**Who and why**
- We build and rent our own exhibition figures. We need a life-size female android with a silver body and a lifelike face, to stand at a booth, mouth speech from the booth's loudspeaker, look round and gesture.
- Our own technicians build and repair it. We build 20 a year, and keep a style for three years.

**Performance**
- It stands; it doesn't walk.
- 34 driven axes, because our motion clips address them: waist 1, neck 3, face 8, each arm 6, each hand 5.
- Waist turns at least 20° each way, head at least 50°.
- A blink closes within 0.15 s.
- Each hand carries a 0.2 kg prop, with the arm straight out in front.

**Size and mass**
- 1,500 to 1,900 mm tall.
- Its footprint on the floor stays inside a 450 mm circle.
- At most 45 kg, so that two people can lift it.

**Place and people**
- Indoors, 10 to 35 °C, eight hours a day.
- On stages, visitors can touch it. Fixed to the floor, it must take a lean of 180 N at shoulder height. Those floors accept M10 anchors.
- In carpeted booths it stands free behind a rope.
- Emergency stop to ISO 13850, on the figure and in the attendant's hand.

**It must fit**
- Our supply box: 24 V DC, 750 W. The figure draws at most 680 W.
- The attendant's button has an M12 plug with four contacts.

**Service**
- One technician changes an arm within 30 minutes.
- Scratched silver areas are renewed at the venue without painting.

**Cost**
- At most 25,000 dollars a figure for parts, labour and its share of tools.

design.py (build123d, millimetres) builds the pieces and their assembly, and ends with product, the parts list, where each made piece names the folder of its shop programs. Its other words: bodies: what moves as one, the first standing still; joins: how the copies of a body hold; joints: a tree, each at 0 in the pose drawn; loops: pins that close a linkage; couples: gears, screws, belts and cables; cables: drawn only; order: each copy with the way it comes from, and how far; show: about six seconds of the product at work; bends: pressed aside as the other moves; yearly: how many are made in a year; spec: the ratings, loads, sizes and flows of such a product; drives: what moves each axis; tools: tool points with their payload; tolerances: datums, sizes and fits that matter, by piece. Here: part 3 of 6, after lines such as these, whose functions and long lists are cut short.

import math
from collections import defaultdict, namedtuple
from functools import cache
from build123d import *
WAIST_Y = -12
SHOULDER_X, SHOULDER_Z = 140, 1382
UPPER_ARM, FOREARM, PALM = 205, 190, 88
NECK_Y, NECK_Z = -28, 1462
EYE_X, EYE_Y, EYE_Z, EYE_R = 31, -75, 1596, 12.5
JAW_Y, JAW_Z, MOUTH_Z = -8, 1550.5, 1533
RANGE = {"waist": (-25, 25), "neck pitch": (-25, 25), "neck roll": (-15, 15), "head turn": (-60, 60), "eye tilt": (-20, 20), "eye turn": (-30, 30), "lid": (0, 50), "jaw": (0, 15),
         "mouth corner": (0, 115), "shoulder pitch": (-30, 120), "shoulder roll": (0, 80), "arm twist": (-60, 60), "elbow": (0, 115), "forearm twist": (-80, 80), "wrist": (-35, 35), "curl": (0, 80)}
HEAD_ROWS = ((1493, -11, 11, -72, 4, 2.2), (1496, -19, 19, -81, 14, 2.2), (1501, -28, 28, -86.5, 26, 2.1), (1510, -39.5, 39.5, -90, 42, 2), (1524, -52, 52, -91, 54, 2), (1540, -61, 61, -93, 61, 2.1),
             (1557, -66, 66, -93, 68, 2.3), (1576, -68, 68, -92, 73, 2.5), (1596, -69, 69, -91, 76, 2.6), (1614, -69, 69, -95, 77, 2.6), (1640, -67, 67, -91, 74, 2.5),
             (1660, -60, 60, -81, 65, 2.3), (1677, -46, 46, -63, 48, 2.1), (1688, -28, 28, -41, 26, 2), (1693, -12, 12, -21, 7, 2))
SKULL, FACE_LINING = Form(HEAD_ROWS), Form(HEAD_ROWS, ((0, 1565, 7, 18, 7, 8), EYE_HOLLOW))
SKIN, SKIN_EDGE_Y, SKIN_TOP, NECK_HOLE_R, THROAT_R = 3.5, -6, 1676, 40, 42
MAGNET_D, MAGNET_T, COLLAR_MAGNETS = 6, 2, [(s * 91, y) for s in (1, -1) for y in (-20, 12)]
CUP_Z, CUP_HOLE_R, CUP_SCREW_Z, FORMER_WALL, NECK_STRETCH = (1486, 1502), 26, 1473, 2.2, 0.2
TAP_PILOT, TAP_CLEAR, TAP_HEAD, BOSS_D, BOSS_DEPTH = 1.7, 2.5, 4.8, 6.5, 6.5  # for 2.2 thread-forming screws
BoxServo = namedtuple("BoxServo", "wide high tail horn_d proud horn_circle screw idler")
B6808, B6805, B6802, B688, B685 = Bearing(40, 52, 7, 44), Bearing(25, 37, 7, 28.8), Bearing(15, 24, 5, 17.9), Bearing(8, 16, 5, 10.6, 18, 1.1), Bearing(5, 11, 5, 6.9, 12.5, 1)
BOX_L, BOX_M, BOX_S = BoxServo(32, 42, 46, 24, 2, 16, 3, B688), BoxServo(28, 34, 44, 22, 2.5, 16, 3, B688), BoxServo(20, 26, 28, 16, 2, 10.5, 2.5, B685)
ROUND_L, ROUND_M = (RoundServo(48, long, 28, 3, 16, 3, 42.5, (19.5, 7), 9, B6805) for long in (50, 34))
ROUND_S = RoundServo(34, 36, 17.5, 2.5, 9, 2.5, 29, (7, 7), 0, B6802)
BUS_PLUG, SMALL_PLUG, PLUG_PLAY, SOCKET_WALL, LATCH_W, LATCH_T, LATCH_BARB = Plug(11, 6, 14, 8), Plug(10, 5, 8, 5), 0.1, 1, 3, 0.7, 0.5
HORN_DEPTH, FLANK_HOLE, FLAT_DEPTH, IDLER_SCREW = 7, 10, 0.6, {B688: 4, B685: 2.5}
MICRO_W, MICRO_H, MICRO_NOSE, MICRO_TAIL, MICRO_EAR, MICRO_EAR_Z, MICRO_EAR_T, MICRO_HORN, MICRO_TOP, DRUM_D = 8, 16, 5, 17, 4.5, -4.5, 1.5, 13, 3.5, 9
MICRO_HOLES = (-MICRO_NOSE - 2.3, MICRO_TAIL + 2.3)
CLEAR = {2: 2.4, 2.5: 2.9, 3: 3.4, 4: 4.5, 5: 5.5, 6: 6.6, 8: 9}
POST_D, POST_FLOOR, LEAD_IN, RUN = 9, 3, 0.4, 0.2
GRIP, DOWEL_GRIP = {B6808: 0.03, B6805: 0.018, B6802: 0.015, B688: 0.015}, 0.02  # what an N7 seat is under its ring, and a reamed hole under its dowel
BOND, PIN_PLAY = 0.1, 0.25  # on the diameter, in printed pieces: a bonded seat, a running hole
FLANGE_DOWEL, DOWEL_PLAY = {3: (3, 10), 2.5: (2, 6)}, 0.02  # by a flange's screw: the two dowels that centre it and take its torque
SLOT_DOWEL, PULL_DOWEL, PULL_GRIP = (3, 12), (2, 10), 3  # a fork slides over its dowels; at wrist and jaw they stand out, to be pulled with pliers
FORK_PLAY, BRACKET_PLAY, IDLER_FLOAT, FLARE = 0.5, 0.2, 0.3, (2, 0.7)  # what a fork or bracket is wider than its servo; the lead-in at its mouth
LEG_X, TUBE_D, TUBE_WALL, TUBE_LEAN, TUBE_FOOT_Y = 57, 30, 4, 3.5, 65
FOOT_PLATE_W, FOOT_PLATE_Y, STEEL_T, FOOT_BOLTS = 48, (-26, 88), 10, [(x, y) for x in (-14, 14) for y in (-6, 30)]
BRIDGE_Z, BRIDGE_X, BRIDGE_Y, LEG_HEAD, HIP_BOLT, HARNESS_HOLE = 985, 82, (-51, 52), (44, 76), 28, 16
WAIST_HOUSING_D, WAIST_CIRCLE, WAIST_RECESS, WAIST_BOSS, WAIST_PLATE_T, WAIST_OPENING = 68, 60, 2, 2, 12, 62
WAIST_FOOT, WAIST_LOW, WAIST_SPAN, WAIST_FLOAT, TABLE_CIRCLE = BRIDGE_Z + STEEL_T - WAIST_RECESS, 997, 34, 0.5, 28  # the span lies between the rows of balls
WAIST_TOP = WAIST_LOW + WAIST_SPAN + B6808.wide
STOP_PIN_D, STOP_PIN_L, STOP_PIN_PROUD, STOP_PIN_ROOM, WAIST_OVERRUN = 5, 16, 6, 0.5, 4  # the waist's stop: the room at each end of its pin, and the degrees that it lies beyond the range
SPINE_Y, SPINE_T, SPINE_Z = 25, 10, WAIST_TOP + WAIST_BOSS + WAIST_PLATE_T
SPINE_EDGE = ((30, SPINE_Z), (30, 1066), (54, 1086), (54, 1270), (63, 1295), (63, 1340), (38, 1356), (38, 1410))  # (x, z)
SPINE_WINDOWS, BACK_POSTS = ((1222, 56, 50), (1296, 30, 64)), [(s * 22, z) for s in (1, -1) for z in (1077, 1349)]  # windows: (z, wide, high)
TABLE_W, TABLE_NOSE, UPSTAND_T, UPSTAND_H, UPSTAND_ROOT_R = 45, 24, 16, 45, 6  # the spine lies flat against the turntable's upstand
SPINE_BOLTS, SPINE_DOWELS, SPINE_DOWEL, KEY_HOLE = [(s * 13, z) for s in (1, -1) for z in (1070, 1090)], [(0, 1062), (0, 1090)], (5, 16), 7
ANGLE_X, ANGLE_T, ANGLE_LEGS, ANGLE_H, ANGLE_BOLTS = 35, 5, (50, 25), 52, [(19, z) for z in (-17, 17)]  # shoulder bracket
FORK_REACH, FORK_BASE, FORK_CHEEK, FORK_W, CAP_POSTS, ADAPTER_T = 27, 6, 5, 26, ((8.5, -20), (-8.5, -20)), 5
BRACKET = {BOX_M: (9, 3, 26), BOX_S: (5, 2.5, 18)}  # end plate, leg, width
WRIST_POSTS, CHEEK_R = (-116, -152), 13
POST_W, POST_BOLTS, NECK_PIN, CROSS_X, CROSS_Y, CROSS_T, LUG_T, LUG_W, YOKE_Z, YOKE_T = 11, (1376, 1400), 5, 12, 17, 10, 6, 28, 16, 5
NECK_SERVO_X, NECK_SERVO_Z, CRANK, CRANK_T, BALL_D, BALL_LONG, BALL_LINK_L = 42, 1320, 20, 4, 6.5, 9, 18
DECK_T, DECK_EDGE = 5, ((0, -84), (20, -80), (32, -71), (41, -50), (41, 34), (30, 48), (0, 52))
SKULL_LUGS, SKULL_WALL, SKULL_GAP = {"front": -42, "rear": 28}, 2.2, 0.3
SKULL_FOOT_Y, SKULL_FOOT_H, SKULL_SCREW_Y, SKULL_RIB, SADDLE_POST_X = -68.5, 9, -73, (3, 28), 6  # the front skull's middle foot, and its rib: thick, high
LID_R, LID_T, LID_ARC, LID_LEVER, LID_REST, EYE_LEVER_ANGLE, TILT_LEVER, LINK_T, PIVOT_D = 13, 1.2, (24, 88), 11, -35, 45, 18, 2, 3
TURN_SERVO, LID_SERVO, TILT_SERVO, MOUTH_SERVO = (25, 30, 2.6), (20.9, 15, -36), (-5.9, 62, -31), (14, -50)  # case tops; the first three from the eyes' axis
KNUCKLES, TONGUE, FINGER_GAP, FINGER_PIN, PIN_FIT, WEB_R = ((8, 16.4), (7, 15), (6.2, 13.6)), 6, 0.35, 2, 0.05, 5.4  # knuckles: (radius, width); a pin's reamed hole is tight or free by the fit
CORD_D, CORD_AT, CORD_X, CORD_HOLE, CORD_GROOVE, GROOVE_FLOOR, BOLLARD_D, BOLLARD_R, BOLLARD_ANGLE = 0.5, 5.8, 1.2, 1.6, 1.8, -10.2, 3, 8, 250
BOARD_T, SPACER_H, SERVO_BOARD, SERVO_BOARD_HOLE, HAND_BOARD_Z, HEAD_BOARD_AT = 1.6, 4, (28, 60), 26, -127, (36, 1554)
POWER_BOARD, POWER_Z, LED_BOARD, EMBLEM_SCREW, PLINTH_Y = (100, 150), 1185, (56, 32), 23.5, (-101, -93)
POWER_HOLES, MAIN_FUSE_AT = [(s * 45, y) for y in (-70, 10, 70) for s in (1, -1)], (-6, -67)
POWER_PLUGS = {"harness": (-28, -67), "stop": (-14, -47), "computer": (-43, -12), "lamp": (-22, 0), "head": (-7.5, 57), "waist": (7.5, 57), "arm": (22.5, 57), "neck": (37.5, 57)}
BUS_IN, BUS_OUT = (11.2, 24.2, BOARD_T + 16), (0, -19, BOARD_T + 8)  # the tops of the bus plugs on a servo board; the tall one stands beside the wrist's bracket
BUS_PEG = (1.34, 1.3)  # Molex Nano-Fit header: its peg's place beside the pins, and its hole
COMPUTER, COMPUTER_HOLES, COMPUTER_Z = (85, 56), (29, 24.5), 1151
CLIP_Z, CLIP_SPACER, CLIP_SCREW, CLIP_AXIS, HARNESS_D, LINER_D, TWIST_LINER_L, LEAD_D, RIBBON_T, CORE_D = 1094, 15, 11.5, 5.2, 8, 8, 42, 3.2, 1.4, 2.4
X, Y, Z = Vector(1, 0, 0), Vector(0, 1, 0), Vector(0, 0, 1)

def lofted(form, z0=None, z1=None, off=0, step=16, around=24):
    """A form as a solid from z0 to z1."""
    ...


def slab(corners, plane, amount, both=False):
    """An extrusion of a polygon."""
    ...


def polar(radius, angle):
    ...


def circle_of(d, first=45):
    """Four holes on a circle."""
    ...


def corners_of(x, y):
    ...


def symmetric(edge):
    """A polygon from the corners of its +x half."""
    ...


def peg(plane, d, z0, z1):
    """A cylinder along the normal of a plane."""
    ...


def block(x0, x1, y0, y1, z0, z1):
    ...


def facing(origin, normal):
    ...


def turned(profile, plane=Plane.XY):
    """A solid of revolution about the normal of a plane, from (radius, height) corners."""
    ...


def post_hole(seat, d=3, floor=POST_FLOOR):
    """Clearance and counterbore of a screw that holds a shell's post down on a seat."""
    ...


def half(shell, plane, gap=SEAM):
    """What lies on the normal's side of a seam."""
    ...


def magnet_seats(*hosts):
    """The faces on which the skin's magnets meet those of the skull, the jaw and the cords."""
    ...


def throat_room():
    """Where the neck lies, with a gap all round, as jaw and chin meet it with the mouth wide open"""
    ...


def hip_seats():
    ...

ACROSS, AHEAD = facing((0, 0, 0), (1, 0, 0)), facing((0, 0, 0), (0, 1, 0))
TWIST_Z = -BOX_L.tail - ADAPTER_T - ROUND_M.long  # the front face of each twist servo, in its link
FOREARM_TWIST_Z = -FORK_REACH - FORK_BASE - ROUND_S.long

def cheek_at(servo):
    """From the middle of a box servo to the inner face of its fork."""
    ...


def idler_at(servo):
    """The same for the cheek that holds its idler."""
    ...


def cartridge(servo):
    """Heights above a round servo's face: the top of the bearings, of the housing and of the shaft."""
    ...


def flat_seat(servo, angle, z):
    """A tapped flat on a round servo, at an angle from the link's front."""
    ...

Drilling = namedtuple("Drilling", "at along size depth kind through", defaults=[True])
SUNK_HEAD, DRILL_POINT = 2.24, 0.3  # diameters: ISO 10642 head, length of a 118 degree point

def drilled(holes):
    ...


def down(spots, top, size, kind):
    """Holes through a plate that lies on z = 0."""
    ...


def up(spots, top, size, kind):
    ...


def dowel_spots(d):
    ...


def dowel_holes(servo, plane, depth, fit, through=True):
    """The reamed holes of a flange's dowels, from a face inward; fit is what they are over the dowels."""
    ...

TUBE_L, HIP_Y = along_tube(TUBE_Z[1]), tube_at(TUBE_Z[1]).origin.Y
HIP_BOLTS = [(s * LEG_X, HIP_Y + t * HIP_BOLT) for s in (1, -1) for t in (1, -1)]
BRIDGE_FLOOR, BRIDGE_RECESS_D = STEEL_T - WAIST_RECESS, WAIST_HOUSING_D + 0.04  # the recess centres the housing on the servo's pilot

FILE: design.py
BRIDGE_HOLES = [*down(HIP_BOLTS, STEEL_T, 8, "clear"), *down([(x, y + WAIST_Y) for x, y in circle_of(WAIST_CIRCLE)], BRIDGE_FLOOR, 4, "clear"),
                *down([(x, y + WAIST_Y) for x, y in circle_of(ROUND_L.flange_circle, 0)], BRIDGE_FLOOR, 3, "sunk"),
                *(Drilling(s.origin - Z * BRIDGE_Z, -s.z_dir, 3, 7, "tap", False) for s in hip_seats())]


def make_pelvis_bridge():
    with BuildPart() as plate:
        with BuildSketch():
            with Locations((0, sum(BRIDGE_Y) / 2)):
                RectangleRounded(2 * BRIDGE_X, BRIDGE_Y[1] - BRIDGE_Y[0], 12)
            with Locations((LEG_X, HIP_Y), (-LEG_X, HIP_Y)):
                Circle(HARNESS_HOLE / 2, mode=Mode.SUBTRACT)
        extrude(amount=STEEL_T)
        with BuildSketch(Plane.XY.offset(STEEL_T)):
            with Locations((0, WAIST_Y)):
                Circle(BRIDGE_RECESS_D / 2)
        extrude(amount=-WAIST_RECESS, mode=Mode.SUBTRACT)
        add(drilled(BRIDGE_HOLES + BRIDGE_PILOT), mode=Mode.SUBTRACT)
    return plate.part


BRIDGE_PILOT = down([(0, WAIST_Y)], STEEL_T, ROUND_L.bearing.outside, "plain")  # H7, for the servo's spigot


def sleeve_profile(outside, inside):
    """The section of a turned sleeve from its steps (diameter, top), with a lead-in at each end."""
    def side(steps, way):
        points, z = [], 0
        for d, top in steps:
            points += [(d / 2, z), (d / 2, top)]
            z = top
        (r0, z0), (r1, z1) = points[0], points[-1]
        return [(r0 + way * LEAD_IN, z0), (r0, z0 + LEAD_IN), *points[1:-1], (r1, z1 - LEAD_IN), (r1 + way * LEAD_IN, z1)]

    return side(outside, -1), side(inside, 1) if inside else [(0, 0), (0, outside[-1][1])]


def sleeve(profile, holes):
    outside, inside = profile
    with BuildPart() as part:
        with BuildSketch(Plane.XZ):
            Polygon(*outside, *reversed(inside), align=None)
        revolve(axis=Axis.Z)
        if holes:
            add(drilled(holes), mode=Mode.SUBTRACT)
    return part.part


# Bearing seats are N7, and shafts are 0.02 under their bore.
# The waist's bearings stand on either side of the housing's shoulder, and the turntable clamps their inner rings and the spacer on the shaft.
# Two dowels, which slide in the servo's flange, turn that shaft, so the servo bears neither weight nor tilt, and the plate's thickness sets no fit.
SLIP, WAIST_CLAMP = 0.02, 0.1
WAIST_SHAFT_Z, WAIST_SPACER_H, WAIST_BOSS_D = BRIDGE_Z + ROUND_L.proud + WAIST_FLOAT, WAIST_SPAN - B6808.wide, B6808.ring - 0.5
WAIST_HOUSING_H, WAIST_SHAFT_H, WAIST_SEAT_D = WAIST_TOP - WAIST_FOOT, WAIST_TOP - WAIST_CLAMP - WAIST_SHAFT_Z, B6808.outside - GRIP[B6808]
WAIST_HOUSING = sleeve_profile([(WAIST_HOUSING_D, WAIST_HOUSING_H)], [(WAIST_SEAT_D, WAIST_LOW + B6808.wide - WAIST_FOOT), (B6808.outside - 3, WAIST_HOUSING_H - B6808.wide), (WAIST_SEAT_D, WAIST_HOUSING_H)])
WAIST_HOUSING_HOLES = [*(Drilling((x, y, 0), Z, 4, 13, "tap", False) for x, y in circle_of(WAIST_CIRCLE)),
                       Drilling((0, WAIST_CIRCLE / 2, WAIST_HOUSING_H), -Z, STOP_PIN_D + DOWEL_PLAY, STOP_PIN_L - STOP_PIN_PROUD + STOP_PIN_ROOM, "ream", False)]
WAIST_SPACER = sleeve_profile([(WAIST_BOSS_D, WAIST_SPACER_H)], [(B6808.bore + 0.1, WAIST_SPACER_H)])
WAIST_SHAFT = sleeve_profile([(ROUND_L.horn_d, WAIST_FOOT + 1 - WAIST_SHAFT_Z), (WAIST_BOSS_D, WAIST_LOW - WAIST_SHAFT_Z), (B6808.bore - SLIP, WAIST_SHAFT_H)], [(ROUND_L.bore, WAIST_SHAFT_H)])
WAIST_SHAFT_HOLES = [*dowel_holes(ROUND_L, Plane.XY.rotated((180, 0, 0)), 7, -DOWEL_GRIP, False), *(Drilling((x, y, WAIST_SHAFT_H), -Z, 3 - DOWEL_GRIP, 7, "ream", False) for x, y in dowel_spots(TABLE_CIRCLE)),
                     *(Drilling((x, y, WAIST_SHAFT_H), -Z, 5, 12, "tap", False) for x, y in circle_of(TABLE_CIRCLE))]


def housing_profile(servo):
    seat, top, _ = cartridge(servo)
    return sleeve_profile([(servo.d, top)], [(servo.bearing.outside - GRIP[servo.bearing], seat), (servo.bearing.outside - 3, top)])


def housing_holes(servo):
    return down(circle_of(servo.flange_circle, 0), cartridge(servo)[1], servo.screw + 0.2, "plain")


def shaft_profile(servo):
    seat, _, top = (z - servo.proud for z in cartridge(servo))
    return sleeve_profile([(servo.bearing.bore - SLIP, seat), (servo.horn_d + 0.4, top)], [(servo.bore, top)] if servo.bore else None)


def shaft_holes(servo):
    long = cartridge(servo)[2] - servo.proud
    return down(circle_of(servo.horn_circle), long, servo.screw, "clear") + dowel_holes(servo, Plane.XY.offset(long), long, -DOWEL_GRIP)


BUSH_HEAD = 1.2


def bush_long(bearing):
    """An idler's ring floats on its bush, so that the flange alone places the fork."""
    return FORK_PLAY + bearing.wide + IDLER_FLOAT


def bush_profile(bearing):
    screw, long = IDLER_SCREW[bearing], bush_long(bearing)
    r, head, top = CLEAR[screw] / 2, SUNK_HEAD * screw / 2, long + BUSH_HEAD
    return [(bearing.bore / 2 - 0.3, 0), (bearing.bore / 2 - SLIP / 2, 0.3), (bearing.bore / 2 - SLIP / 2, long), (bearing.ring / 2, long), (bearing.ring / 2, top)], [(r, 0), (r, top - head + r), (head, top)]


def make_waist_housing():
    return sleeve(WAIST_HOUSING, WAIST_HOUSING_HOLES)


def make_waist_shaft():
    return sleeve(WAIST_SHAFT, WAIST_SHAFT_HOLES)


def make_waist_spacer():
    return sleeve(WAIST_SPACER, [])


def make_large_housing():
    return sleeve(housing_profile(ROUND_L), housing_holes(ROUND_L))


def make_small_housing():
    return sleeve(housing_profile(ROUND_S), housing_holes(ROUND_S))


def make_large_shaft():
    return sleeve(shaft_profile(ROUND_L), shaft_holes(ROUND_L))


def make_small_shaft():
    return sleeve(shaft_profile(ROUND_S), shaft_holes(ROUND_S))


def make_large_idler_bush():
    return sleeve(bush_profile(B688), [])


def make_small_idler_bush():
    return sleeve(bush_profile(B685), [])


WAIST_PLATE_H, UPSTAND_Y = WAIST_BOSS + WAIST_PLATE_T, SPINE_Y - WAIST_Y
WAIST_DISC_HOLES = [*up(circle_of(TABLE_CIRCLE), WAIST_PLATE_H, 5, "clear"), *up(dowel_spots(TABLE_CIRCLE), WAIST_PLATE_H, 3 + DOWEL_PLAY, "ream")]
UPSTAND_HOLES = [Drilling((x, UPSTAND_Y, z - WAIST_TOP), -Y, size, UPSTAND_T, kind) for spots, size, kind in ((SPINE_BOLTS, 6, "tap"), (SPINE_DOWELS, SPINE_DOWEL[0] - DOWEL_GRIP, "ream")) for x, z in spots]
STOP_SLOT_W, STOP_SLOT_DEPTH = STOP_PIN_D + 2 * RUN, STOP_PIN_PROUD + STOP_PIN_ROOM


def stop_slot():
    """The arc slot under the upstand. Its ends meet the housing's pin before the spine reaches the harness."""
    swing = RANGE["waist"][1] + WAIST_OVERRUN - math.degrees(2 * RUN / WAIST_CIRCLE)
    with BuildSketch() as slot:
        SlotArc(Edge.make_circle(WAIST_CIRCLE / 2, Plane.XY, 90 - swing, 90 + swing), STOP_SLOT_W)
    return slot.sketch


def table_outline():
    with BuildSketch() as outline:
        with Locations((0, (UPSTAND_Y - TABLE_NOSE) / 2)):
            Rectangle(TABLE_W, UPSTAND_Y + TABLE_NOSE)
        fillet(vertices().group_by(Axis.Y)[0], 6)
    return outline.sketch


def table_step():
    """What is milled away in front of the upstand, in y and z."""
    with BuildSketch() as step:
        with Locations((UPSTAND_Y - UPSTAND_T, WAIST_PLATE_H)):
            RectangleRounded(UPSTAND_Y - UPSTAND_T + TABLE_NOSE + 8, UPSTAND_H + 8, UPSTAND_ROOT_R, align=(Align.MAX, Align.MIN))
    return step.sketch


def make_turntable():
    """An angle that carries the spine on the waist shaft; its boss clamps the inner rings."""
    outline, step, slot = table_outline(), table_step(), stop_slot()
    with BuildPart() as table:
        with BuildSketch(Plane.XY.offset(WAIST_BOSS)):
            add(outline)
        extrude(amount=WAIST_PLATE_T + UPSTAND_H)
        with BuildSketch():
            Circle(WAIST_BOSS_D / 2)
        extrude(amount=WAIST_BOSS)
        with BuildSketch(Plane.YZ):
            add(step)
        extrude(amount=TABLE_W, both=True, mode=Mode.SUBTRACT)
        extrude(slot, amount=STOP_SLOT_DEPTH, dir=Z, mode=Mode.SUBTRACT)
        add(drilled(WAIST_DISC_HOLES + UPSTAND_HOLES), mode=Mode.SUBTRACT)
    return table.part


def tail_spots(servo):
    """(x, z) of the tapped holes in a box servo's tail."""
    return corners_of(servo.wide / 2 - 6, servo.high / 2 - 8)


# The spine lies flat: its y is the figure's z, and its z the figure's -y.
POWER_SPOTS = [(x, POWER_Z + z) for x, z in POWER_HOLES]
COMPUTER_SPOTS = [(x, COMPUTER_Z + z) for x, z in corners_of(*COMPUTER_HOLES)]
NECK_SERVO_SPOTS = [(s * NECK_SERVO_X + z, NECK_SERVO_Z + x) for s in (1, -1) for x, z in tail_spots(BOX_M)]
ANGLE_SPOTS = [(s * x, SHOULDER_Z + z) for s in (1, -1) for x, z in ANGLE_BOLTS]
CLIP_SPOT = (POWER_PLUGS["harness"][0] - CLIP_SCREW, CLIP_Z)
SPINE_HOLES = [*down([CLIP_SPOT], SPINE_T, 4, "tap"), *down(POWER_SPOTS + BACK_POSTS, SPINE_T, 3, "tap"), *down(COMPUTER_SPOTS, SPINE_T, 2.5, "tap"), *down(NECK_SERVO_SPOTS, SPINE_T, 3, "clear"),
               *down(ANGLE_SPOTS + [(0, z) for z in POST_BOLTS], SPINE_T, 5, "clear"), *down(SPINE_BOLTS, SPINE_T, 6, "clear"), *down(SPINE_DOWELS, SPINE_T, SPINE_DOWEL[0] + DOWEL_PLAY, "ream")]


def make_spine():
    with BuildPart() as plate:
        with BuildSketch():
            Polygon(*symmetric(SPINE_EDGE), align=None)
            fillet([v for v in vertices() if v.Y > SPINE_Z], 6)
            for z, wide, high in SPINE_WINDOWS:
                with Locations((0, z)):
                    RectangleRounded(wide, high, 6, mode=Mode.SUBTRACT)
        extrude(amount=SPINE_T)
        add(drilled(SPINE_HOLES), mode=Mode.SUBTRACT)
    return plate.part


ANGLE_HOLES = [*(Drilling((x, 0, SPINE_Y + z), Y, 3, ANGLE_T, "clear") for x, z in corners_of(*ROUND_L.rear)), Drilling((0, 0, SPINE_Y), Y, LINER_D + 0.1, ANGLE_T, "plain"),
               *(Drilling((z, ANGLE_X - x, 0), Z, 5, ANGLE_T, "tap") for x, z in ANGLE_BOLTS)]


def make_shoulder_bracket():
    long, short = ANGLE_LEGS
    with BuildPart() as angle:
        with BuildSketch(Plane.YZ):
            Polygon((0, 0), (short, 0), (short, ANGLE_T), (ANGLE_T, ANGLE_T), (ANGLE_T, long), (0, long), align=None)
        extrude(amount=ANGLE_H / 2, both=True)
        add(drilled(ANGLE_HOLES), mode=Mode.SUBTRACT)
    return angle.part


ROOT_R, FORK_ROOT_R = 2.2, 3.2  # inside corners, for cutters of 4 and 6


def fork_gap(low, high, reach, nose):
    """The room between a fork's cheeks, in y and z; it widens at their tips."""
    long, deep = FLARE
    with BuildSketch() as gap:
        Polygon((-reach, low), (nose - long, low), (nose, low - deep), (reach, low - deep), (reach, high + deep), (nose, high + deep), (nose - long, high), (-reach, high), align=None)
        fillet(vertices().group_by(Axis.X)[0], FORK_ROOT_R)
    return gap.sketch


def fork(gap, outer, back, wide, nose, holes):
    """Two cheeks on the z axis, and a base toward -y."""
    with BuildPart() as part:
        with BuildSketch():
            with Locations((0, (nose + back) / 2)):
                Rectangle(wide, nose - back)
            fillet(vertices().group_by(Axis.Y)[-1], min(nose, wide / 2 - 0.5))
        extrude(amount=outer, both=True)
        with BuildSketch(Plane.YZ):
            add(gap)
        extrude(amount=wide, both=True, mode=Mode.SUBTRACT)
        add(drilled(holes), mode=Mode.SUBTRACT)
    return part.part


def servo_gap(servo):
    return fork_gap(-idler_at(servo), cheek_at(servo), FORK_REACH, FORK_W / 2)


def dowel_slot(servo):
    """The slot in a fork's cheek. It flares at the nose, and its end stops the flange on the axis."""
    w, end, nose = (SLOT_DOWEL[0] + DOWEL_PLAY) / 2, -servo.horn_circle / 2, FORK_W / 2
    with BuildSketch() as slot:
        Polygon(*symmetric([(w, end), (w, nose - FLARE[0]), (w + 2 * FLARE[1], nose + FLARE[0])]), align=None)
        with Locations((0, end)):
            Circle(w)
    return slot.sketch


def servo_fork(servo, holes):
    blank, slot = fork(servo_gap(servo), cheek_at(servo) + FORK_CHEEK, FORK_BACK, FORK_W, FORK_W / 2, holes), dowel_slot(servo)
    with BuildPart() as part:
        add(blank)
        extrude(slot, amount=cheek_at(servo) + FORK_CHEEK, mode=Mode.SUBTRACT)
    return part.part


def fork_holes(servo):
    """Four screws in one cheek; in the other, the idler's seat and the recess that its flange stops in."""
    outer, idler = cheek_at(servo) + FORK_CHEEK, servo.idler
    return [*(Drilling((x, y, outer), -Z, servo.screw, FORK_CHEEK, "clear") for x, y in circle_of(servo.horn_circle)),
            Drilling((0, 0, -outer), Z, idler.outside - GRIP[idler], FORK_CHEEK, "ream"), Drilling((0, 0, -outer), Z, idler.flange + RUN, idler.flange_t - FORK_PLAY, "plain", False)]


FORK_BACK = -FORK_REACH - FORK_BASE

YOKE_BASE_HOLES = [*(Drilling((x, FORK_BACK, z), Y, 3, FORK_BASE, "clear") for x, z in circle_of(ROUND_L.horn_circle)), Drilling((0, FORK_BACK, 0), Y, ROUND_L.bore, FORK_BASE, "plain"),
                   *dowel_holes(ROUND_L, Plane((0, FORK_BACK, 0), X, -Y), FORK_BASE, DOWEL_PLAY)]
YOKE_CAP_HOLES = [Drilling((x, y, s * (cheek_at(BOX_L) + FORK_CHEEK)), Z * -s, 3, FORK_CHEEK, "tap") for x, y in CAP_POSTS for s in (1, -1)]
ELBOW_FORK_HOLES = [Drilling((x, FORK_BACK, z), Y, ROUND_S.screw, FORK_BASE, "clear") for x, z in corners_of(*ROUND_S.rear)]
LUG_AT, LUG_NOSE = CROSS_Y + RUN, 6
NECK_YOKE_HOLES = [Drilling((0, 0, LUG_AT + LUG_T), -Z, NECK_PIN - DOWEL_GRIP, 2 * (LUG_AT + LUG_T), "ream"),
                   *(Drilling((x, -YOKE_Z - YOKE_T, z), Y, ROUND_S.screw, YOKE_T, "clear") for x, z in circle_of(ROUND_S.horn_circle)),
                   *(Drilling((s * LUG_W / 2, 0, LUG_AT + LUG_T / 2), X * -s, 3, 8, "tap", False) for s in (1, -1)),
                   *dowel_holes(ROUND_S, Plane((0, -YOKE_Z - YOKE_T, 0), X, -Y), YOKE_T, DOWEL_PLAY),
                   *(Drilling((0, NECK_Z - CUP_SCREW_Z, s * (LUG_AT + LUG_T)), Z * -s, 3, LUG_T, "tap") for s in (1, -1))]


def make_shoulder_yoke():
    return servo_fork(BOX_L, fork_holes(BOX_L) + YOKE_BASE_HOLES + YOKE_CAP_HOLES)


def make_elbow_fork():
    return servo_fork(BOX_M, fork_holes(BOX_M) + ELBOW_FORK_HOLES)


def neck_gap():
    return fork_gap(-LUG_AT, LUG_AT, YOKE_Z, LUG_NOSE)


def make_neck_yoke():
    return fork(neck_gap(), LUG_AT + LUG_T, -YOKE_Z - YOKE_T, LUG_W, LUG_NOSE, NECK_YOKE_HOLES)


# A bracket joins a twist shaft to the next box servo, and is drawn about that servo.
BRACKET_TOP = {BOX_M: UPPER_ARM + TWIST_Z - cartridge(ROUND_M)[2], BOX_S: FOREARM + FOREARM_TWIST_Z - cartridge(ROUND_S)[2]}


def flank_spots(servo):
    """(y, z) of the tapped holes in a box servo's flanks."""
    return [(servo.tail - FLANK_HOLE, s * (servo.high / 2 - 8)) for s in (1, -1)]


def bracket_holes(servo, twist, kind):
    plate, leg, _ = BRACKET[servo]
    return [*(Drilling((x, BRACKET_TOP[servo], z), -Y, twist.screw, plate, "clear") for x, z in circle_of(twist.horn_circle)),
            *(Drilling((s * (servo.wide / 2 + leg), y, z), X * -s, servo.screw, leg, kind) for s in (1, -1) for y, z in flank_spots(servo)),
            *dowel_holes(twist, Plane((0, BRACKET_TOP[servo], 0), X, Y), plate, DOWEL_PLAY)]


HAND_BOARD_X, HAND_BOARD_SPOTS = (BOX_S.wide + BRACKET_PLAY) / 2 - SPACER_H, [FOREARM + HAND_BOARD_Z + s * SERVO_BOARD_HOLE for s in (1, -1)]
ELBOW_BRACKET_HOLES = [*bracket_holes(BOX_M, ROUND_M, "clear"), Drilling((0, BRACKET_TOP[BOX_M], 0), -Y, LINER_D + 0.1, BRACKET[BOX_M][0], "plain"),
                       *(Drilling((0, BRACKET_TOP[BOX_M] - BRACKET[BOX_M][0] / 2, s * BRACKET[BOX_M][2] / 2), Z * -s, 3, 5.8, "tap", False) for s in (1, -1))]
WRIST_LEG_X, WRIST_LEG_T = BOX_S.wide / 2 + BRACKET[BOX_S][1], BRACKET[BOX_S][1]
WRIST_BRACKET_HOLES = [*bracket_holes(BOX_S, ROUND_S, "sunk"), *(Drilling((s * WRIST_LEG_X, FOREARM + z, -5), X * -s, 2.5, WRIST_LEG_T, "tap") for s in (1, -1) for z in WRIST_POSTS),
                       *(Drilling((s * WRIST_LEG_X, y, 0), X * -s, size, WRIST_LEG_T, kind) for s, size, kind in ((1, 2.5, "tap"), (-1, 5, "plain")) for y in HAND_BOARD_SPOTS)]


def bracket(servo, holes):
    (plate, leg, wide), top, end, slot = BRACKET[servo], BRACKET_TOP[servo], servo.tail - FLANK_HOLE - 5, servo.wide + BRACKET_PLAY
    with BuildPart() as part:
        with BuildSketch():
            with Locations((0, (top + end) / 2)):
                Rectangle(servo.wide + 2 * leg, top - end)
            with Locations((0, (top - plate) / 2)):
                RectangleRounded(slot, top - plate, FORK_ROOT_R, mode=Mode.SUBTRACT)
            chamfer([v for v in vertices().group_by(Axis.Y)[0] if abs(v.X) < slot / 2 + 0.1], FLARE[1])
        extrude(amount=wide / 2, both=True)
        add(drilled(holes), mode=Mode.SUBTRACT)
    return part.part


def make_elbow_bracket():
    return bracket(BOX_M, ELBOW_BRACKET_HOLES)


def make_wrist_bracket():
    return bracket(BOX_S, WRIST_BRACKET_HOLES)


ADAPTER_HOLES = up(tail_spots(BOX_L), ADAPTER_T, 3, "sunk") + up(corners_of(*ROUND_M.rear), ADAPTER_T, 3, "clear")


def make_twist_adapter():
    with BuildPart() as plate:
        with BuildSketch():
            Circle(ROUND_M.d / 2 + 1)
            with Locations((0, ROUND_M.d / 2)):
                SlotCenterToCenter(ROUND_M.d, ROUND_M.bore, rotation=90, mode=Mode.SUBTRACT)  # the lead's way into the hollow servo
            fillet(vertices().group_by(Axis.Y)[-1], 7)
        extrude(amount=ADAPTER_T)
        add(drilled(ADAPTER_HOLES), mode=Mode.SUBTRACT)
    return plate.part


# The neck post lies flat: its x is the figure's y, and its y the figure's z.
NECK_POST_HOLES = down([(NECK_Y, NECK_Z)], POST_W, NECK_PIN - DOWEL_GRIP, "ream") + [Drilling((SPINE_Y, z, POST_W / 2), -X, 5, 12, "tap", False) for z in POST_BOLTS]


def make_neck_post():
    low, high, r = POST_BOLTS[0] - 8, POST_BOLTS[1] + 8, 7
    with BuildPart() as post:
        with BuildSketch():
            Polygon((SPINE_Y, low), (SPINE_Y, high), (NECK_Y + r, high + 16), (NECK_Y + r, NECK_Z), (NECK_Y - r, NECK_Z), (NECK_Y - r, high), (SPINE_Y - 22, low), align=None)
            fillet([v for v in vertices() if v.X < SPINE_Y and v.Y < NECK_Z], 10)
            with Locations((NECK_Y, NECK_Z)):
                Circle(r)
        extrude(amount=POST_W)
        add(drilled(NECK_POST_HOLES), mode=Mode.SUBTRACT)
    return post.part


CROSS_WINDOW = (POST_W / 2 + 0.1, CROSS_Y - 5)
CROSS_HOLES = [Drilling(way * reach, -way, NECK_PIN + 0.05, 2 * reach, "ream") for way, reach in ((X, CROSS_X), (Y, CROSS_Y))]


def make_neck_cross():
    """The ring of the neck's universal joint; it runs on steel pins."""
    with BuildPart() as ring:
        with BuildSketch():
            RectangleRounded(2 * CROSS_X, 2 * CROSS_Y, 4)
            RectangleRounded(2 * CROSS_WINDOW[0], 2 * CROSS_WINDOW[1], ROOT_R, mode=Mode.SUBTRACT)
        extrude(amount=CROSS_T / 2, both=True)
        add(drilled(CROSS_HOLES), mode=Mode.SUBTRACT)
    return ring.part


CRANK_HOLES = down(circle_of(BOX_M.horn_circle), CRANK_T, 3, "clear") + down([(0, -CRANK)], CRANK_T, 3, "tap") + dowel_holes(BOX_M, Plane.XY.offset(CRANK_T), CRANK_T, -DOWEL_GRIP)


def make_neck_crank():
    with BuildPart() as crank:
        with BuildSketch():
            with Locations((0, -CRANK / 2)):
                SlotCenterToCenter(CRANK, 10, rotation=90)
            Circle(12.5)
        extrude(amount=CRANK_T)
        add(drilled(CRANK_HOLES), mode=Mode.SUBTRACT)
    return crank.part


KNUCKLE_PIN_L = 68


def make_knuckle_pin():
    with BuildPart() as pin:
        Cylinder(FINGER_PIN / 2, KNUCKLE_PIN_L)
        chamfer(pin.edges().filter_by(GeomType.CIRCLE), 0.2)
    return pin.part


def board(size, holes, hole_d):
    with BuildPart() as part:
        with BuildSketch():
            Rectangle(*size)
            with Locations(*holes):
                Circle(hole_d / 2, mode=Mode.SUBTRACT)
        extrude(amount=BOARD_T)
    return part.part


def make_power_board():
    return board(POWER_BOARD, POWER_HOLES, 3.2).cut(peg(facing((*MAIN_FUSE_AT, 0), Z), 2.4, 0, BOARD_T))  # the peg of the fuse's holder


def make_servo_board():
    plug_peg = peg(facing((BUS_IN[0] + BUS_PEG[0], BUS_IN[1], 0), Z), BUS_PEG[1], 0, BOARD_T)
    return board(SERVO_BOARD, [(0, s * SERVO_BOARD_HOLE) for s in (1, -1)], 2.7).cut(plug_peg)


def make_lamp_board():
    return board(LED_BOARD, [(s * EMBLEM_SCREW, 0) for s in (1, -1)], 2.7)


# ================================================================ inside the head
DECK_Z = NECK_Z + YOKE_Z + YOKE_T + cartridge(ROUND_S)[2] + ROUND_S.long
DECK_TOP, EYES = DECK_Z + DECK_T, Pos(0, EYE_Y, EYE_Z)
JAW_ARM, JAW_T, JAW_TOP, TEETH_H, TEETH_Y, MOUTH_GUIDE = 46, 4, 1523, 6, -61, (33, -58)
SADDLE_X, SADDLE_Y, CAP_SCREW_Y, CAP_H, LEVER_T = (3.3, 12), (-5, 11), 7, 4.5, 2.7
# Each saddle holds two bronze bushes, the cradle's and a lid's, and the steel pins run in them with 0.03 of play.
AXLE_D, AXLE_PLAY, AXLE_FLOAT, BUSH_D, CRADLE_BUSH, LID_BUSH, LID_PIN_L, LID_PIN_HEAD, CAP_HEEL = 2, 0.03, 0.1, 5, 2.5, 5, 10, (4, 0.7), 1.5
SADDLE_HOLES = [Drilling((SADDLE_X[1], EYE_Y, EYE_Z), -X, BUSH_D, 2 * SADDLE_X[1], "ream")]
INSERT_D, INSERT_L, JAW_SLEEVE_D, BUTTON_EYE, CRADLE_SETBACK = 3, 2.5, 4, -4, 3
EYE_LEVER = polar(MICRO_HORN, 90 - EYE_LEVER_ANGLE)
LINK_Z = TURN_SERVO[2] + MICRO_TOP + RUN  # the eye links' undersides
LID_PIN, LID_CRANK = polar(LID_LEVER, LID_REST), polar(MICRO_HORN, LID_REST)
LINK_L = {"eye": math.dist((EYE_X, 0), TURN_SERVO[:2]), "lid": math.dist(LID_PIN, (LID_SERVO[1] + LID_CRANK[0], LID_SERVO[2] + LID_CRANK[1])), "tilt": TILT_SERVO[1]}
# The servos of the face, in the head's frame.
TURN_PLACE = EYES * Pos(*TURN_SERVO)
LID_PLACE = EYES * Location(Plane(LID_SERVO, Z, -X))
TILT_PLACE = EYES * Location(Plane(TILT_SERVO, -Z, X))
MOUTH_PLACE = Pos(*MOUTH_SERVO, DECK_TOP - MICRO_EAR_Z)
JAW_PLACE = Location(Plane((JAW_ARM - cheek_at(BOX_S), JAW_Y, JAW_Z), -Z, X))
HEAD_BOARD_PLACE = Pos(0, *HEAD_BOARD_AT) * Rot(Z=90)
JAW_HOLES = dowel_holes(BOX_S, Plane(JAW_PLACE).offset(cheek_at(BOX_S) + JAW_T), JAW_T, -PIN_FIT)


def ear_seats(place, under=False):
    """The tops of a micro servo's two ears, or their undersides."""
    return [Plane(place * Pos(0, y, MICRO_EAR_Z + MICRO_EAR_T * (not under)) * Rot(X=180 * under)) for y in MICRO_HOLES]


def ear_pilots(place, under=False):
    return [peg(seat, TAP_PILOT, -8, 0) for seat in ear_seats(place, under)]


def servo_window(place):
    return place * block(-MICRO_W / 2 - RUN, MICRO_W / 2 + RUN, -MICRO_NOSE - RUN, MICRO_TAIL + RUN, -MICRO_H - 1, 0)


def servo_posts(place, under=False):
    """Two posts from the deck to the ears of a servo that lies on its side."""
    posts = []
    for seat, way in zip(ear_seats(place, under), (-1, 1)):
        x, y, z = seat.offset(-MICRO_EAR_T).origin
        posts.append(block(x, x - seat.z_dir.X * 5.6, y - way * 2.1, y + way * 3.4, DECK_Z, z + MICRO_W / 2))
    return posts


def skull_seats(name):
    """Where a half of the skull is screwed to the deck's lugs: from both sides, and the cap from behind too."""
    sides = [facing((s * DECK_EDGE[3][0], SKULL_LUGS[name], DECK_TOP + 5), X * s) for s in (1, -1)]
    return sides + [facing((*DECK_EDGE[-1], DECK_TOP + 5), Y)] * (name == "rear")


def skull_lug(seat, reach, down):
    """A square lug that runs so far outward from a seat."""
    return Plane(seat.origin, seat.z_dir, Z) * block(0, reach, -5, 5, -down, 5)


def make_servo_deck():
    lugs, nape = [skull_seats(name)[0] for name in SKULL_LUGS], skull_seats("rear")[2]
    left = [*(skull_lug(s, -9, 6) for s in lugs), *servo_posts(LID_PLACE, True), EYES * block(*SADDLE_X, *SADDLE_Y, -7, 0), EYES * block(SADDLE_POST_X, SADDLE_X[1], *SADDLE_Y, DECK_Z - EYE_Z, -6),
            peg(facing((SERVO_BOARD_HOLE, HEAD_BOARD_AT[0], 0), Z), 6.5, DECK_Z, HEAD_BOARD_AT[1])]
    left_holes = [*ear_pilots(LID_PLACE, True), *ear_pilots(MOUTH_PLACE), servo_window(MOUTH_PLACE), EYES * peg(facing((sum(SADDLE_X) / 2, CAP_SCREW_Y, 0), Z), TAP_PILOT, -6.5, 1),
                  peg(facing((SERVO_BOARD_HOLE, HEAD_BOARD_AT[0], HEAD_BOARD_AT[1]), Z), TAP_PILOT, -7, 1), peg(facing((*MOUTH_GUIDE, DECK_Z), Z), 3.2, -1, DECK_T + 1), *(peg(s, 2.3, -10, 0) for s in lugs)]
    servo_screws = [*corners_of(*ROUND_S.rear), *((JAW_PLACE.position.X + z, JAW_Y + y) for y, z in flank_spots(BOX_S))]
    with BuildPart() as deck:
        with BuildSketch(Plane.XY.offset(DECK_Z)):
            Polygon(*symmetric(DECK_EDGE), align=None)
            with Locations((0, 21)):
                SlotOverall(22, 11, mode=Mode.SUBTRACT)  # way for the lead and its plug
        extrude(amount=DECK_T)
        add([*left, *(s.mirror(Plane.YZ) for s in left), *servo_posts(TILT_PLACE), block(-JAW_ARM + RUN, -JAW_ARM + 11, JAW_Y - 5, JAW_Y + 5, DECK_Z, JAW_Z + 5)])
        add([skull_lug(nape, -9, 5 + DECK_T), block(-SADDLE_POST_X, SADDLE_POST_X, SKULL_FOOT_Y, EYE_Y + SADDLE_Y[1], DECK_Z, DECK_TOP + SKULL_FOOT_H)])  # the cap's third lug, the stop of the skull's foot
        add([peg(nape, 2.3, -10, 0), peg(facing((0, SKULL_SCREW_Y, DECK_Z), Z), CLEAR[3], 0, DECK_T)], mode=Mode.SUBTRACT)
        add([*left_holes, *(s.mirror(Plane.YZ) for s in left_holes), *ear_pilots(TILT_PLACE), *drilled(SADDLE_HOLES), peg(facing((-JAW_ARM, JAW_Y, JAW_Z), X), 2.3, 0, 12),
             *(peg(facing((x, y, DECK_Z), Z), CLEAR[2.5], -1, DECK_T + 1) for x, y in servo_screws)], mode=Mode.SUBTRACT)
    return deck.part


def skull_half(name, off, way, ribs=()):
    top, seats = HEAD_ROWS[-1][0] + off, skull_seats(name)
    feet = [*(skull_lug(s, 40, 7) for s in seats), *ribs]
    with BuildPart() as shell:
        add(lofted(SKULL, DECK_TOP, top, off, 7))
        add(lofted(SKULL, DECK_TOP - 1, top - SKULL_WALL, off - SKULL_WALL, 7).cut(*feet), mode=Mode.SUBTRACT)
        add([post_hole(s) for s in seats], mode=Mode.SUBTRACT)
    return half(shell.part, facing((0, SKIN_EDGE_Y, 0), Y * way))


def make_skull_front():
    """Its middle foot lies on the deck, between the posts of the eyes' saddles and against their stop, and so sets the face on the eyes."""
    w, (thick, high), front = SADDLE_POST_X - RUN / 2, SKULL_RIB, -90
    foot = block(-w, w, front, SKULL_FOOT_Y, DECK_Z, DECK_TOP + SKULL_FOOT_H)
    rib = slab([(front, DECK_TOP), (SKULL_FOOT_Y, DECK_TOP + SKULL_FOOT_H), (front, DECK_TOP + high)], Plane.YZ, thick / 2, both=True)
    with BuildPart() as skull:
        add(skull_half("front", -SKIN - SKULL_GAP, -1, [foot, rib]))
        add(peg(facing((0, SKULL_SCREW_Y, DECK_TOP), Z), 2.3, 0, SKULL_FOOT_H - 0.4), mode=Mode.SUBTRACT)
        add([peg(s, MAGNET_D + 3, -4, 0) for s in magnet_seats("skull")])
        add([*(peg(s, MAGNET_D + BOND, -MAGNET_T, 1) for s in magnet_seats("skull")), peg(facing((0, JAW_Y, JAW_Z), X), 15, -70, 70)], mode=Mode.SUBTRACT)
        with BuildSketch(Plane.XZ.offset(50)):
            with Locations((EYE_X - 1, EYE_Z), (1 - EYE_X, EYE_Z)):
                RectangleRounded(48, 38, 12)
        extrude(amount=50, mode=Mode.SUBTRACT)
    return skull.part


def make_skull_cap():
    return skull_half("rear", 0, 1)


def make_jaw():
    with BuildPart() as arm:
        with BuildSketch(Plane.YZ.offset(JAW_ARM)):
            Polygon((JAW_Y - 24, 1534), (JAW_Y - 8, 1534), (JAW_Y + 5, JAW_Z - 5), (JAW_Y - 6, JAW_Z + 6), align=None)
            with Locations((JAW_Y, JAW_Z)):
                Circle(9.5)
        extrude(amount=JAW_T)
        with BuildSketch(Plane.XY.offset(1534)):
            with Locations((JAW_ARM + JAW_T / 2, JAW_Y - 16)):
                Rectangle(JAW_T, 16)
        with BuildSketch(Plane.XY.offset(JAW_TOP - 6)):
            with Locations((34, -49)):
                Rectangle(8, 12)
        loft()
    with BuildPart() as jaw:
        add(block(-60, 60, -100, -42, 1511, JAW_TOP))
        with BuildSketch(Plane.XY.offset(1500)):
            with Locations((0, -48)):
                Ellipse(14, 24)
        extrude(amount=30, mode=Mode.SUBTRACT)
        add([arm.part, arm.part.mirror(Plane.YZ)])
        add(lofted(SKULL, 1503, 1566, -SKIN - SKULL_GAP, 6), mode=Mode.INTERSECT)
        add([peg(facing((-JAW_ARM, JAW_Y, JAW_Z), -X), JAW_SLEEVE_D + PIN_PLAY, -1, 6), *(peg(facing((JAW_ARM, JAW_Y + y, JAW_Z + z), X), CLEAR[2.5], -1, 6) for y, z in circle_of(BOX_S.horn_circle))], mode=Mode.SUBTRACT)
        add([throat_room(), *drilled(JAW_HOLES), *(peg(s, MAGNET_D + BOND, -MAGNET_T, 1) for s in magnet_seats("jaw"))], mode=Mode.SUBTRACT)
    return jaw.part


def make_cord_button():
    """A mouth cord is knotted through its eye. Its magnet takes the corner of the mouth along, and lets go before the skin would tear."""
    with BuildPart() as part:
        with BuildSketch(Plane.XY.offset(-SKULL_GAP)):
            Circle(MAGNET_D / 2 + 1.2)
        extrude(amount=SKULL_GAP - MAGNET_T - 1)
        with BuildSketch(Plane.XZ):
            with Locations((0, BUTTON_EYE + 0.5)):
                SlotCenterToCenter(1, 4, rotation=90)
        extrude(amount=1, both=True)
        add([peg(Plane.XY, MAGNET_D + BOND, -MAGNET_T, 0), peg(facing((0, 0, BUTTON_EYE), Y), CORD_HOLE, -2, 2)], mode=Mode.SUBTRACT)
    return part.part


def make_tooth_row():
    with BuildPart() as row:
        with BuildSketch():
            Circle(21)
            Circle(16.5, mode=Mode.SUBTRACT)
            with Locations((0, 15)):
                Rectangle(50, 40, mode=Mode.SUBTRACT)
            with PolarLocations(21, 7, -150, 120, endpoint=True):
                Circle(0.7, mode=Mode.SUBTRACT)
        extrude(amount=TEETH_H)
    return row.part


def make_eye_cradle():
    """Carries both eyeballs and their servos; it tilts about x. Its crossbar is set back round the lids' links."""
    floor, top = TURN_SERVO[2] + MICRO_EAR_Z - 5, TURN_SERVO[2] + MICRO_EAR_Z
    x, y, _ = TURN_SERVO
    front, rear = ([(0, edge), (3, edge), (LID_X - 2, edge + CRADLE_SETBACK), (end, edge + CRADLE_SETBACK)] for edge, end in ((y - 6, x - 5), (y - 1, x - 8)))
    with BuildPart() as cradle:
        with BuildSketch(Plane.XY.offset(floor)):
            Polygon(*front, (x - 5, y - 11), (EYE_X - 3, y - 11), (EYE_X - 3, 13), (EYE_X + 3, 13), (EYE_X + 3, y + 23), (x - 8, y + 23), *reversed(rear), align=None)
        extrude(amount=top - floor)
        add([block(EYE_X - 3, EYE_X + 3, 0, 18, -3, 3), peg(facing((EYE_X, 0, 0), Z), 8, -3, 3), block(0, 3, 0, y - 1, floor, 1), peg(ACROSS, 11, 0, 3), peg(ACROSS, BUSH_D - 0.6, 0, CRADLE_HUB)])
        add([servo_window(Pos(*TURN_SERVO)), *ear_pilots(Pos(*TURN_SERVO)), peg(facing((EYE_X, 0, 0), Z), FINGER_PIN + PIN_PLAY, -4, 4)], mode=Mode.SUBTRACT)
        add(block(0, 3, y - 10, y, floor, floor + 2), mode=Mode.SUBTRACT)  # room for the tilt link
        mirror(about=Plane.YZ)
        with BuildSketch(Plane.YZ):
            with Locations((0, -TILT_LEVER / 2)):
                SlotCenterToCenter(TILT_LEVER, 6, rotation=90)
        extrude(amount=3)
        add(drilled(CRADLE_HOLES), mode=Mode.SUBTRACT)
    return cradle.part


CRADLE_HUB, LID_HUB = SADDLE_X[0] - AXLE_FLOAT, SADDLE_X[1] + AXLE_FLOAT
CRADLE_HOLES = [Drilling((0, 0, -TILT_LEVER), X, INSERT_D + BOND, 3, "plain"), Drilling((CRADLE_HUB, 0, 0), -X, AXLE_D + BOND, 2 * CRADLE_HUB, "plain")]
EYEBALL_HOLES = [Drilling((*EYE_LEVER, LINK_Z - RUN), -Z, INSERT_D + BOND, INSERT_L, "plain")]
LID_X = LID_SERVO[0] - MICRO_TOP - LINK_T - 2 * RUN  # the outer face of a lid's lever
LID_HOLES = [Drilling((LID_X, *LID_PIN), -X, INSERT_D + BOND, LEVER_T, "plain"), Drilling((LID_HUB, 0, 0), X, AXLE_D + DOWEL_PLAY, EYE_X - LID_R + 0.1 - LID_HUB, "ream")]
IRIS_D, IRIS_SEAT, LID_GUSSET = 12, 9.5, 8.5


@cache
def make_eyeball_left():
    with BuildPart() as ball:
        Sphere(EYE_R, rotation=(90, 0, 0))
        add([block(-20, 20, 6.5, 20, -20, 20), peg(facing((0, 0, 0), -Y), IRIS_D + BOND, IRIS_SEAT, 14)], mode=Mode.SUBTRACT)
        with BuildSketch():
            Polygon((-3.6, -2.5), (3.6, -2.5), (11, 7), (-11, 7), align=None)
            Circle(4.4)
        extrude(amount=3 + RUN, both=True, mode=Mode.SUBTRACT)
        with BuildSketch(Plane.XY.offset(LINK_Z - RUN)):
            with Locations(tuple(c * 0.7 for c in EYE_LEVER)):
                SlotCenterToCenter(MICRO_HORN * 0.6, 5, rotation=90 - EYE_LEVER_ANGLE)
        extrude(amount=-2.5)
        add([peg(Plane.XY, FINGER_PIN + BOND, -13, 13), block(4, 15, 0, 15, LINK_Z - RUN, 15), *drilled(EYEBALL_HOLES)], mode=Mode.SUBTRACT)
    return ball.part


def make_eyeball_right():
    return mirror(make_eyeball_left(), Plane.YZ)


def make_iris():
    with BuildPart() as iris:
        Sphere(EYE_R, rotation=(90, 0, 0))
        add(peg(facing((0, 0, 0), -Y), IRIS_D, IRIS_SEAT, 14), mode=Mode.INTERSECT)
    return iris.part


@cache
def make_eyelid_left():
    """A shell over the eyeball, on a steel pin at the nose."""
    with BuildPart() as lid:
        with BuildSketch(Plane.XY.rotated((-LID_ARC[0], 0, 0))):
            Polygon((LID_X - LEVER_T, -2), (EYE_X - LID_R + 3, -2), (EYE_X - LID_R + 3, -LID_GUSSET), (LID_X - LEVER_T, -4), align=None)  # a gusset from the hub
            with Locations((EYE_X, 0)):
                Circle(LID_R + LID_T)
                Circle(LID_R, mode=Mode.SUBTRACT)
            with Locations((EYE_X - 4.85, -11)):
                Rectangle(30.3, 20, mode=Mode.INTERSECT)
        revolve(axis=Axis((0, 0, 0), -X), revolution_arc=LID_ARC[1] - LID_ARC[0])
        add([peg(ACROSS, BUSH_D - 0.6, LID_HUB, LID_X), peg(ACROSS, 6, LID_X - LEVER_T, EYE_X - LID_R - 0.1)])
        with BuildSketch(Plane.YZ.offset(LID_X - LEVER_T)):
            with Locations(tuple(c / 2 for c in LID_PIN)):
                SlotCenterToCenter(LID_LEVER, 5, rotation=LID_REST)
        extrude(amount=LEVER_T)
        add(drilled(LID_HOLES), mode=Mode.SUBTRACT)
    return lid.part


def make_eyelid_right():
    return mirror(make_eyelid_left(), Plane.YZ)


def make_axle_cap():
    """A strap that stands on its heel, and that its screw draws down on the bushes."""
    w = (SADDLE_X[1] - SADDLE_X[0]) / 2
    with BuildPart() as cap:
        add(block(-w, w, *SADDLE_Y, 0, CAP_H))
        chamfer(cap.faces().sort_by(Axis.Z)[-1].edges().sort_by(Axis.Y)[0], 2)
        add([block(-w, w, SADDLE_Y[0], SADDLE_Y[1] - CAP_HEEL, 0, 0.4), peg(ACROSS, BUSH_D, -w, w), peg(facing((0, CAP_SCREW_Y, 0), Z), TAP_CLEAR, 0, CAP_H)], mode=Mode.SUBTRACT)
    return cap.part


def link(long):
    with BuildPart() as part:
        with BuildSketch():
            with Locations((0, long / 2)):
                SlotCenterToCenter(long, 5, rotation=90)
        extrude(amount=LINK_T)
        add(drilled(link_holes(long)), mode=Mode.SUBTRACT)
    return part.part


def link_holes(long):
    return down([(0, 0), (0, long)], LINK_T, PIVOT_D + 0.1, "plain")


def make_eye_link():
    return link(LINK_L["eye"])


def make_lid_link():
    return link(LINK_L["lid"])


def make_tilt_link():
    return link(LINK_L["tilt"])


# ================================================================ bought parts
HEADS = {"ISO4762": {2: (3.8, 2), 2.5: (4.5, 2.5), 3: (5.5, 3), 4: (7, 4), 5: (8.5, 5), 6: (10, 6), 8: (13, 8)}, "ISO7380": {2.5: (4.7, 1.4), 3: (5.7, 1.65), 4: (7.6, 2.2)}, "TAPPING": {2.2: (4.2, 1.83), 2.9: (5.5, 2.41)}}


def screw(standard, d, long):
    tip = [(0, -long), (0.1 * d, -long), (d / 2, 0.8 * d - long)] if standard == "TAPPING" else [(0, -long), (0.38 * d, -long), (d / 2, 0.12 * d - long)]
    if standard == "ISO10642":
        high, head = 0, [(d / 2, (1 - SUNK_HEAD) * d / 2), (SUNK_HEAD * d / 2, 0)]
    else:
        wide, high = HEADS[standard][d]
        shoulder, crown = {"ISO4762": (0.9, 0.46), "ISO7380": (0.3, 0.24), "TAPPING": (0.58, 0.33)}[standard]
        head = [(d / 2, 0), (wide / 2, 0), (wide / 2, shoulder * high), (crown * wide, high)]
    with BuildPart() as part:
        add(turned([*tip, *head, (0, high)]))
        with BuildSketch(Plane.XY.offset(high)):
            RegularPolygon(0.36 * d, 4 if standard == "TAPPING" else 6)
        extrude(amount=-0.35 * d, mode=Mode.SUBTRACT)
    return part.part


def ring(bore, outside, high):
    return turned([(bore / 2, 0), (outside / 2, 0), (outside / 2, high), (bore / 2, high)])


def inner_ring(bearing):
    return ring(bearing.bore, bearing.ring, bearing.wide)


def outer_ring(bearing):
    plain = ring(bearing.ring + 0.1, bearing.outside, bearing.wide)
    return plain.fuse(Pos(Z=bearing.wide - bearing.flange_t) * ring(bearing.outside - 1, bearing.flange, bearing.flange_t)) if bearing.flange else plain


def dowel(d, long):
    return turned([(0, 0), (0.4 * d, 0), (d / 2, 0.1 * d), (d / 2, long - 0.1 * d), (0.4 * d, long), (0, long)])


def lid_pin():
    """The underside of its head lies on z = 0."""
    r, (d, high) = AXLE_D / 2, LID_PIN_HEAD
    return turned([(0, -high), (d / 2, -high), (d / 2, 0), (r, 0), (r, LID_PIN_L - 0.2), (r - 0.2, LID_PIN_L), (0, LID_PIN_L)])


def horn_profile(servo, face, room=0):
    """A servo's output flange, with the collar that the case holds."""
    r, back = servo.horn_d / 2 + room, face - HORN_DEPTH - room
    return [(0, back), (r + 1, back), (r + 1, back + 2 + 2 * room), (r, back + 2 + 2 * room), (r, face + servo.proud), (0, face + servo.proud)]


def horn_holes(servo):
    face, deep = servo.proud + (servo.high / 2 if isinstance(servo, BoxServo) else 0), servo.proud + HORN_DEPTH
    return [*(Drilling((x, y, face), -Z, servo.screw, deep, "tap") for x, y in circle_of(servo.horn_circle)), *dowel_holes(servo, Plane.XY.offset(face), deep - 2, DOWEL_PLAY, False)]


def box_holes(servo):
    return [*(Drilling((s * servo.wide / 2, y, z), X * -s, servo.screw, 6.5, "tap") for s in (1, -1) for y, z in flank_spots(servo)),
            *(Drilling((x, servo.tail, z), -Y, servo.screw, 7, "tap") for x, z in tail_spots(servo)),
            *(Drilling((0, servo.tail - 5, s * servo.high / 2), Z * -s, servo.screw, 7, "tap") for s in (1, -1)), Drilling((0, 0, -cheek_at(servo)), Z, IDLER_SCREW[servo.idler], 7, "tap")]


def plug_of(servo):
    return SMALL_PLUG if servo == BOX_S else BUS_PLUG


def bus_sockets(servo):
    """The floors of a servo's two sockets: z runs out to the lead, and y to the latch."""
    def floor(at, out, latch):
        return Plane(at, latch.cross(out), out)

    if servo == BOX_L:  # one in each flank
        return [floor((s * (servo.wide / 2 - BUS_PLUG.sunk), servo.tail - 14, 0), X * s, -Y) for s in (1, -1)]
    if servo == BOX_M:  # side by side, lying in the idler's face
        return [floor((s * servo.wide / 4, servo.wide / 2, BUS_PLUG.thick / 4 - servo.high / 2), Y, -Z) for s in (1, -1)]
    if servo == BOX_S:  # in the tail, and in the idler's face beyond the reach of a cheek
        return [floor((0, servo.tail - SMALL_PLUG.sunk, 0), Y, -Z), floor((0, CHEEK_R + 5, SMALL_PLUG.sunk - servo.high / 2), -Z, -Y)]
    if servo == ROUND_S:  # back to back along the axis, in a pod
        return [floor((0, -(servo.d + BUS_PLUG.thick) / 2 - RUN, s * SOCKET_WALL - servo.long / 2), Z * s, -Y) for s in (1, -1)]
    return [floor((s * SOCKET_WALL, (BUS_PLUG.thick - servo.d) / 2, -servo.long / 2), X * s, -Y) for s in (1, -1)]  # back to back in a groove across the side


def plug_lies(servo):
    return servo not in (BOX_L, BOX_S)


def with_sockets(case, servo):
    """A servo's case with its sockets. A plug that lies along the case has a hood, and a groove to slide in."""
    plug, floors = plug_of(servo), bus_sockets(servo)
    w, t = plug.wide / 2 + PLUG_PLAY, plug.thick / 2 + PLUG_PLAY
    with BuildPart() as part:
        add(case)
        if plug_lies(servo):
            add([floor * block(-w - SOCKET_WALL, w + SOCKET_WALL, -t - 2 * SOCKET_WALL, t + SOCKET_WALL, -SOCKET_WALL, plug.sunk) for floor in floors])
            add([floor * block(-w, w, -t, 2 * t, plug.sunk, plug.sunk + plug.long + 0.5) for floor in floors], mode=Mode.SUBTRACT)
        catch = block(-LATCH_W / 2 - PLUG_PLAY, LATCH_W / 2 + PLUG_PLAY, 0, t + LATCH_BARB, plug.sunk - 3, plug.sunk - 1)
        add([floor * room for floor in floors for room in (block(-w, w, -t, t, 0, plug.sunk), catch)], mode=Mode.SUBTRACT)
    return part.part

def bus_plug(plug):
    """Its tip lies on z = 0, and its latch springs toward y."""
    t, arm, hook = plug.thick / 2, plug.thick / 2 - LATCH_T, plug.sunk - 1 - PLUG_PLAY
    with BuildPart() as part:
        add(block(-plug.wide / 2, plug.wide / 2, -t, arm - 2 * LATCH_BARB, 0, plug.long))
        with BuildSketch(Plane.YZ):
            Polygon((0, 0), (t, 0), (t, hook - 1.5), (t + LATCH_BARB, hook), (t, hook), (t, plug.long), (arm, plug.long), (arm, LATCH_T), (0, LATCH_T), align=None)
        extrude(amount=LATCH_W / 2, both=True)
    return part.part


def box_case(servo):
    with BuildPart() as case:
        with BuildSketch():
            with Locations((0, servo.tail / 2)):
                Rectangle(servo.wide, servo.tail)
            Circle(servo.wide / 2)
        extrude(amount=servo.high / 2, both=True)
        chamfer(case.edges().filter_by(Plane.XY), 1)
        add(peg(Plane.XY, servo.idler.ring, -cheek_at(servo), 0))
        add([turned(horn_profile(servo, servo.high / 2, 0.04)), *drilled(box_holes(servo))], mode=Mode.SUBTRACT)
    return with_sockets(case.part, servo)


def box_output(servo):
    return turned(horn_profile(servo, servo.high / 2)).cut(*drilled(horn_holes(servo)))


def round_flats(servo):
    return [flat_seat(servo, a, z) for a in range(45, 360, 90) for z in (-FLANK_HOLE, FLANK_HOLE - servo.long)]


def round_holes(servo):
    return [*(Drilling((x, y, 0), -Z, servo.screw, 9, "tap") for x, y in circle_of(servo.flange_circle, 0)), *(Drilling((x, y, -servo.long), Z, servo.screw, 7, "tap") for x, y in corners_of(*servo.rear)),
            *(Drilling(s.origin, -s.z_dir, servo.screw, 6, "tap") for s in round_flats(servo))]


def round_case(servo):
    r, spigot = servo.d / 2, servo.bearing.outside / 2 - SLIP
    with BuildPart() as case:
        add(turned([(0, -servo.long), (r - 0.8, -servo.long), (r, 0.8 - servo.long), (r, 0), (spigot, 0), (spigot, servo.proud), (spigot - 1.5, servo.proud), (spigot - 1.5, 0), (0, 0)]))
        add([turned(horn_profile(servo, 0, 0.04)), *drilled(round_holes(servo)), *(peg(s, 12, 0, 2) for s in round_flats(servo))], mode=Mode.SUBTRACT)
        if servo.bore:
            add(peg(Plane.XY, servo.bore, -servo.long, 0), mode=Mode.SUBTRACT)
    return with_sockets(case.part, servo)


def round_output(servo):
    return turned(horn_profile(servo, 0)).cut(*drilled(horn_holes(servo)), *([peg(Plane.XY, servo.bore, -10, 10)] if servo.bore else []))


def micro_spindle(room=0):
    return turned([(0, -6 - room), (2.6 + room, -6 - room), (2.6 + room, room - 4.5), (2 + room, room - 4.5), (2 + room, 1), (0, 1)])


def micro_case():
    with BuildPart() as case:
        add(block(-MICRO_W / 2, MICRO_W / 2, -MICRO_NOSE, MICRO_TAIL, -MICRO_H, 0))
        chamfer(case.edges().filter_by(Axis.Z), 0.5)
        add(block(-MICRO_W / 2, MICRO_W / 2, -MICRO_NOSE - MICRO_EAR, MICRO_TAIL + MICRO_EAR, MICRO_EAR_Z, MICRO_EAR_Z + MICRO_EAR_T))
        add([micro_spindle(0.04), *(peg(facing((0, y, MICRO_EAR_Z), Z), 2.3, 0, MICRO_EAR_T) for y in MICRO_HOLES)], mode=Mode.SUBTRACT)
    return case.part


MICRO_HORN_HOLES = [Drilling((0, MICRO_HORN, MICRO_TOP), -Z, 2, MICRO_TOP - 1, "tap")]


def micro_horn():
    with BuildPart() as horn:
        with BuildSketch(Plane.XY.offset(1)):
            with Locations((0, MICRO_HORN / 2)):
                SlotCenterToCenter(MICRO_HORN, 5, rotation=90)
            Circle(3.2)
        extrude(amount=MICRO_TOP - 1)
        add(micro_spindle())
        add(drilled(MICRO_HORN_HOLES), mode=Mode.SUBTRACT)
    return horn.part
